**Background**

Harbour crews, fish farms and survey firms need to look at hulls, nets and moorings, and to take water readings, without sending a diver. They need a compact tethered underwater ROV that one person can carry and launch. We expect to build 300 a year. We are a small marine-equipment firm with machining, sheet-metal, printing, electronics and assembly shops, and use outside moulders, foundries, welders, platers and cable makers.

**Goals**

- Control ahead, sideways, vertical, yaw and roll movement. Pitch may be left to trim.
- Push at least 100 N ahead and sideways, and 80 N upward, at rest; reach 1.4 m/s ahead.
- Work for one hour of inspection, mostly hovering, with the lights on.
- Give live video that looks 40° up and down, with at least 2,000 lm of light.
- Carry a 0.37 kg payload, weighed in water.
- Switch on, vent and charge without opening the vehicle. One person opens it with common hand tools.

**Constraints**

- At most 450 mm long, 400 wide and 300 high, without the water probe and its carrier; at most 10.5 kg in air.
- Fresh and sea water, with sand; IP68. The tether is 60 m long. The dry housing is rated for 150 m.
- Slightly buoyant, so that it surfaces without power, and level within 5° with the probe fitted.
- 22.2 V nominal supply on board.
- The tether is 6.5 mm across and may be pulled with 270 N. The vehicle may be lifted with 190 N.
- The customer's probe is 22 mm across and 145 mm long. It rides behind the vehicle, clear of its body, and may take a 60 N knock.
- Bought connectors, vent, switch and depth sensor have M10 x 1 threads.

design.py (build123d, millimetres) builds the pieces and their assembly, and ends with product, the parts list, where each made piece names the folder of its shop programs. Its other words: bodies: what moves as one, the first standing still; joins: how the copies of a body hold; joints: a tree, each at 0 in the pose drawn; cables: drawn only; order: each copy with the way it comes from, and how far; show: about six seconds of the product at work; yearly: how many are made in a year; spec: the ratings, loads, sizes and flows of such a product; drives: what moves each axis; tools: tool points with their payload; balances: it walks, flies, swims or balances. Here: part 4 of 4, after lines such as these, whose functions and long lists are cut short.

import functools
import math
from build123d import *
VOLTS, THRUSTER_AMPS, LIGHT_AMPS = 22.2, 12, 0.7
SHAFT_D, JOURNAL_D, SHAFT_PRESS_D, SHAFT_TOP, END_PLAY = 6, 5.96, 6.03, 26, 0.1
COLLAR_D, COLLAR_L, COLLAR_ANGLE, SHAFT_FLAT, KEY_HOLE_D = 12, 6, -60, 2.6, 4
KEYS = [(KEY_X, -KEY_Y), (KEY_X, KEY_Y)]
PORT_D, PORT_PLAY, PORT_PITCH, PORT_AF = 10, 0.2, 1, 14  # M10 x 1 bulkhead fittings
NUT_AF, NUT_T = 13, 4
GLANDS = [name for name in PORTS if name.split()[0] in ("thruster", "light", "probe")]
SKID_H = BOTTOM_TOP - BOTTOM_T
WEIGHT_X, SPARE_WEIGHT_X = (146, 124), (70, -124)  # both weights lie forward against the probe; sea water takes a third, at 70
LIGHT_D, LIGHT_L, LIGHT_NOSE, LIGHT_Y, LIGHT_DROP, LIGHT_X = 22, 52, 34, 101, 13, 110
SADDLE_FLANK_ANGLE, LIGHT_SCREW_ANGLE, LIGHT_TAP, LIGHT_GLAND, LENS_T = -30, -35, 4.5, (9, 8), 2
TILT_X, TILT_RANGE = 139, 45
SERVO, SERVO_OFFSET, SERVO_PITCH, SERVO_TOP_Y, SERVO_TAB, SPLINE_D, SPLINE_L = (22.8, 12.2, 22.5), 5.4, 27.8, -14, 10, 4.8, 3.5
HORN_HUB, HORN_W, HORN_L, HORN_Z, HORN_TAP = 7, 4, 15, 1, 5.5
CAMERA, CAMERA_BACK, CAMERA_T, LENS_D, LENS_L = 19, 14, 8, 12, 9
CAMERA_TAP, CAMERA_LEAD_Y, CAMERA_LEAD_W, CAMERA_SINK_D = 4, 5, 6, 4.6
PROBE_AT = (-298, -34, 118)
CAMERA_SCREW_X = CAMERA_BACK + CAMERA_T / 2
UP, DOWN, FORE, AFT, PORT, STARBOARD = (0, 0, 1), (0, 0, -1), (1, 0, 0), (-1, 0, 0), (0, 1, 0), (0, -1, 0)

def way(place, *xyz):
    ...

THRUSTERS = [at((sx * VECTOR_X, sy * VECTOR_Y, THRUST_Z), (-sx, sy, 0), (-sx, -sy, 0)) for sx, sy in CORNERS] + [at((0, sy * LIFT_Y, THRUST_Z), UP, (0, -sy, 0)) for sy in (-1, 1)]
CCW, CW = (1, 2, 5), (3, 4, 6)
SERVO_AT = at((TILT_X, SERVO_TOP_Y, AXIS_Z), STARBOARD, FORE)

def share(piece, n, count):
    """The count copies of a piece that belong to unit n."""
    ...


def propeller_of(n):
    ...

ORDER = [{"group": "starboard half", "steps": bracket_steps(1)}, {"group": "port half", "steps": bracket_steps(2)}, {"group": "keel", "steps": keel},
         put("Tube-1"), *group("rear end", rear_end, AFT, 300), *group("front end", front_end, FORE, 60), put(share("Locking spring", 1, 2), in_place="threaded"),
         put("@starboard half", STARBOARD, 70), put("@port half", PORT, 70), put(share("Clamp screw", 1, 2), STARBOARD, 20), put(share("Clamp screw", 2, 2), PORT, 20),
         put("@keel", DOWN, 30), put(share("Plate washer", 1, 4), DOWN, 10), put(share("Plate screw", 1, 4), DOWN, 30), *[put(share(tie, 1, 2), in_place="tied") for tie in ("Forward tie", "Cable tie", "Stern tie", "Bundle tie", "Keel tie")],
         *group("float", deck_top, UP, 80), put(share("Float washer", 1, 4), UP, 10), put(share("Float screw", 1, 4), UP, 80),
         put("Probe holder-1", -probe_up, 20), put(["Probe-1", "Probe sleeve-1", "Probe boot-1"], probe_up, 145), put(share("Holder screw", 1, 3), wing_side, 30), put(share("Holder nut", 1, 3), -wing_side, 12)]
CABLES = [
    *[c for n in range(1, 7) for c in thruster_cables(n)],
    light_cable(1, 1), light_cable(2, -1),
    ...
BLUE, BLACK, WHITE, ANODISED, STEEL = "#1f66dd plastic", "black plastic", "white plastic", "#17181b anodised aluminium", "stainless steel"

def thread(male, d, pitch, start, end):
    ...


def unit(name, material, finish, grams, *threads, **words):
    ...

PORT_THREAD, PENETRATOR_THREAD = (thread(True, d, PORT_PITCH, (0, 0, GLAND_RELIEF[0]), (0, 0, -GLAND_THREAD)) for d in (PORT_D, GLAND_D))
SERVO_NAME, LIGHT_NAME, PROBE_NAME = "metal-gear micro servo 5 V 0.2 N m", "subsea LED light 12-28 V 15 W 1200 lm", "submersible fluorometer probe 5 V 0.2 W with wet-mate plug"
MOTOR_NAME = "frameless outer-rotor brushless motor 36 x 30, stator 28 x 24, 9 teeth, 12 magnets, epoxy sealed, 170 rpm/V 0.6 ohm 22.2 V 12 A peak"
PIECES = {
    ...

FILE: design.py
    "Port nut": unit("bulkhead nut M10x1", "aluminium", "aluminium", 0.8, thread(False, PORT_D, PORT_PITCH, (0, 0, 0), (0, 0, NUT_T))),
    "Potting": unit("marine epoxy potting compound", "epoxy", BLACK, 0.4),
    "Controller potting": unit("heat-conducting epoxy potting compound", "epoxy", BLACK, 15),
    "Tether connector": unit("three-core subsea connector M10x1 10 A, plugged", "aluminium", ANODISED, 22, PORT_THREAD),
    "Charging connector": unit("three-core subsea connector M10x1 10 A, capped", "aluminium", ANODISED, 16, PORT_THREAD),
    "Vent": unit("pressure relief valve M10x1, opens at 0.7 bar, with vent plug and vacuum port", "aluminium", "#b3261e anodised aluminium", 13, PORT_THREAD),
    "Depth sensor": unit("depth sensor 30 bar 5 V M10x1", "aluminium", "#b3261e anodised aluminium", 9, PORT_THREAD),
    "Rotary switch": unit("sealed rotary switch M10x1 30 V 1 A", "aluminium", "#1f4fb0 anodised aluminium", 19, PORT_THREAD),
    "Tray spacer": unit("spacer 3.2 x 6 x 4", "PA6", BLACK, 0.1),
    "Board spacer": unit("spacer 2.7 x 5 x 4", "PA6", BLACK, 0.1),
    "Battery": unit("lithium polymer battery 6S 22.2 V 3300 mAh 50C with XT90 plug, balance lead and thermistor", "lithium polymer", "dark grey plastic", 520),
    "Cell balancer": unit("6S battery protection board, 3 A: balances the cells, and cuts the charge by cell voltage and temperature", "FR4", "blue plastic", 7),
    "Battery pad": unit("self-adhesive anti-slip pad 136 x 42 x 1", "silicone", "black rubber", 6),
    "Battery strap": unit("hook-and-loop strap 16 wide", "fabric", "red fabric", 4, flexible=True),
    "Computer": unit("single-board computer 85 x 56, 5 V 4 W", "FR4", "green plastic", 50),
    "USB plug": unit("USB-A plug, moulded on its lead", "PVC", BLACK, 4),
    "Network plug": unit("RJ45 plug, moulded on its lead", "PVC", "blue plastic", 4),
    "Tether modem": unit("two-wire Ethernet modem 5 V 2 W", "FR4", "blue plastic", 28),
    "Autopilot": unit("autopilot controller board in a case, with gyros, accelerometers, compass and servo outputs, 5 V 1 W", "FR4", "dark grey plastic", 30),
    "Tilt servo": unit(SERVO_NAME, "ABS", BLACK, 12),
    "Servo output": unit(SERVO_NAME, "aluminium", "aluminium", 1.4, thread(False, 2, 0.4, (0, 0, SPLINE_L), (0, 0, SPLINE_L - HORN_TAP))),
    "Camera": unit("low-light USB camera 19 x 19, 5 V 1 W", "aluminium", "chrome", 9, *[thread(False, 2, 0.4, (CAMERA_SCREW_X, s * CAMERA / 2, 0), (CAMERA_SCREW_X, s * (CAMERA / 2 - CAMERA_TAP), 0)) for s in (-1, 1)]),
    "Bush": unit("flanged polymer plain bearing 6 x 8 x 7, filled PPS for running under water", "PPS", "grey plastic", 0.4),
    "Stator": unit(MOTOR_NAME, "electrical steel", "dark green paint", 92),
    "Magnet ring": unit(MOTOR_NAME, "steel", "blackened steel", 69),
    "Collar": unit("shaft collar 6 x 12 x 6", "stainless steel 316", STEEL, 4, thread(False, 3, 0.5, (SHAFT_D / 2, 0, 0), (COLLAR_D / 2, 0, 0))),
    "Bend relief": unit("push-in cable bend relief for 5 mm cable and a 7 mm hole", "rubber EPDM", "black rubber", 0.4),
    "Pod tie": unit("cable tie 2.5 x 100", "PA6", BLACK, 0.25, flexible=True),
    "Forward tie": unit("cable tie 4 x 100", "PA6", BLACK, 0.5, flexible=True),
    "Cable tie": unit("cable tie 4 x 100", "PA6", BLACK, 0.5, flexible=True),
    "Stern tie": unit("cable tie 4 x 120", "PA6", BLACK, 0.5, flexible=True),
    "Bundle tie": unit("cable tie 4 x 80", "PA6", BLACK, 0.4, flexible=True),
    "Keel tie": unit("cable tie 4 x 100", "PA6", BLACK, 0.5, flexible=True),
    "Lifting washer": unit("washer 5.3 x 15 x 1", "stainless steel 316", STEEL, 1.2),
    "Plate washer": unit("washer 4.3 x 12 x 1", "stainless steel 316", STEEL, 0.8),
    "Float washer": unit("washer 4.3 x 10 x 1", "stainless steel 316", STEEL, 0.5),
    "Light": unit(LIGHT_NAME, "aluminium", ANODISED, 48, thread(False, 3, 0.5, (LIGHT_D / 2, 0, 0), (LIGHT_D / 2 - LIGHT_TAP, 0, 0))),
    "Light lens": unit(LIGHT_NAME, "glass", "clear", 3),
    "Probe": unit(PROBE_NAME, "stainless steel 316", STEEL, 142),
    "Probe sleeve": unit(PROBE_NAME, "acetal (POM)", "light grey plastic", 10),
    "Probe boot": unit(PROBE_NAME, "rubber CR", "black rubber", 24),
}
PIECES["Penetrator"]["threads"] = [PENETRATOR_THREAD]
PIECES["Duct screw"]["finish"] = "blackened steel"

SIX = range(1, 7)
SPIN = {n: 1 if n in CCW else -1 for n in SIX}


def run(turns):
    """Turns every propeller by so many degrees of forward thrust."""
    return {f"thruster {n}": SPIN[n] * degrees for n, degrees in zip(SIX, turns)}


product = {
    "name": "Compact six-thruster tethered ROV",
    "yearly": 300,
    "pieces": PIECES,
    "bodies": {
        "hull": ["Tube-1"],
        **{f"rotor {n}": [f"Shaft-{n}", f"Rotor base-{n}", f"Magnet ring-{n}", f"Collar-{n}", f"Set screw-{n}", propeller_of(n), f"Propeller cap-{n}", *share("Propeller screw", n, 2)] for n in SIX},
        "camera": ["Servo output-1", "Camera cradle-1", "Camera-1", *share("Camera screw", 1, 3)],
    },
    "joins": [
        *[[f"{a}-{n}", f"{b}-{n}", how] for n in SIX for a, b, how in (("Shaft", "Rotor base", "press"), ("Magnet ring", "Rotor base", "glue"), ("Stator", "Motor base", "glue"))],
        *[[f"Controller potting-{n}", f"Controller {piece}-{n}", "glue"] for n in SIX for piece in ("case", "board", "lid")],
        *[[f"{a}-{n}", f"{b}-{n}", how] for n in SIX for a, b, how in (("Bend relief", "Controller potting", "glue"), ("Pod tie", "Motor base", "tie"))],
        *[[name, f"Motor base-{n}", "press"] for n in SIX for name in share("Bush", n, 2)],
        *[[name, f"Duct-{n}", "press"] for n in SIX for name in share("Foot insert", n, 4)],  # knurled, and melted in with a hot tip
        *[[f"Potting-{k}", f"Penetrator-{k}", "glue"] for k in range(1, len(GLANDS) + 1)],
        *[[name, f"Flange-{k}", "press"] for k in (1, 2) for name in share("Key pin", k, len(KEYS))],
        *[[f"Grip strip-{k}", other, how] for k in range(1, 5) for other, how in ((f"Half ring-{k}", "glue"), ("Tube-1", "clamp"))],
        *[[name, "Battery-1", "tie"] for name in share("Battery strap", 1, 2)],
        *[[name, "Deck-1", "tie"] for name in share("Battery strap", 1, 2)],
        *[[f"{tie}-{k}", f"Side plate-{k}", "tie"] for tie in ("Forward tie", "Cable tie", "Stern tie") for k in (1, 2)],
        *[[name, "Bottom plate-1", "tie"] for name in share("Keel tie", 1, 2)],
        ["Autopilot-1", "Deck-1", "glue"],  # by double-sided damping tape
        ["Battery pad-1", "Deck-1", "glue"],
        ["Cell balancer-1", "Battery-1", "glue"],  # by double-sided tape
        *[["Outrigger arm-1", name, "clamp"] for name in ("Probe-1", "Probe holder-1")],
    ],
    "joints": [
        *[{"name": f"thruster {n}", "type": "hinge", "on": "hull", "moves": f"rotor {n}", "at": t.position, "axis": way(t, *UP)} for n, t in zip(SIX, THRUSTERS)],
        {"name": "camera tilt", "type": "hinge", "on": "hull", "moves": "camera", "at": SERVO_AT.position, "axis": STARBOARD, "range": [-TILT_RANGE, TILT_RANGE]},
    ],
    "drives": [
        # 0.056 N m an ampere. Motor and propeller meet at 2,970 rpm, 8 A and 59 N on 22.2 V, and pass 64 N from 23.3 V; the peak is the controller's limit of 12 A. The speed is without load.
        *[{"joint": f"thruster {n}", "by": [f"Stator-{n}", f"Magnet ring-{n}"], "rated": 0.44, "peak": 0.67, "speed": 22600} for n in SIX],
        {"joint": "camera tilt", "by": ["Tilt servo-1", "Servo output-1"], "rated": 0.07, "peak": 0.2, "speed": 500},
    ],
    "tools": [{"on": "Bottom plate-1", "at": [sum(WEIGHT_X) / 2, 0, SKID_H], "payload_kg": 0.37}],  # in water; it takes the place and the four threads of both weights, so the trim stays
    "balances": True,  # it swims: 9.1 kg with cables displace 9.1 litres with about 0.3 N to spare, and the centre of buoyancy lies 30 above that of mass
    "cables": CABLES,
    "order": ORDER,
    "show": [
        {"move": {**run((0, 0, 0, 0, -720, -720)), "camera tilt": -TILT_RANGE}, "seconds": 1.5},
        {"light": True, "seconds": 0.3},
        {"move": {**run((-1080, -1080, 1080, 1080, -1080, -1080)), "camera tilt": 0}, "seconds": 1.8, "steady": True},
        {"move": {**run((-1800, -360, 1800, 360, -1260, -1260)), "camera tilt": TILT_RANGE}, "seconds": 1.4, "steady": True},
        {"move": {**run((-2160, -720, 2160, 720, -360, -360)), "camera tilt": 0}, "seconds": 1.5},
    ],
    "spec": {
        "grams": 9400,
        "size": [None, 360, 289],
        "volts": VOLTS,
        "ip": 68,
        "loads": [{"on": "Handle-1", "newtons": 190, "way": UP}, *[{"on": f"Duct-{n}", "newtons": 64, "way": way(THRUSTERS[n - 1], *UP)} for n in (1, 5)],
                  {"on": "Outrigger arm-1", "newtons": 60, "way": DOWN, "at": PROBE_AT},
                  {"on": "Thimble half-1", "newtons": 270, "way": AFT}],  # full thrust against a snag, and the vehicle's weight
    },
}
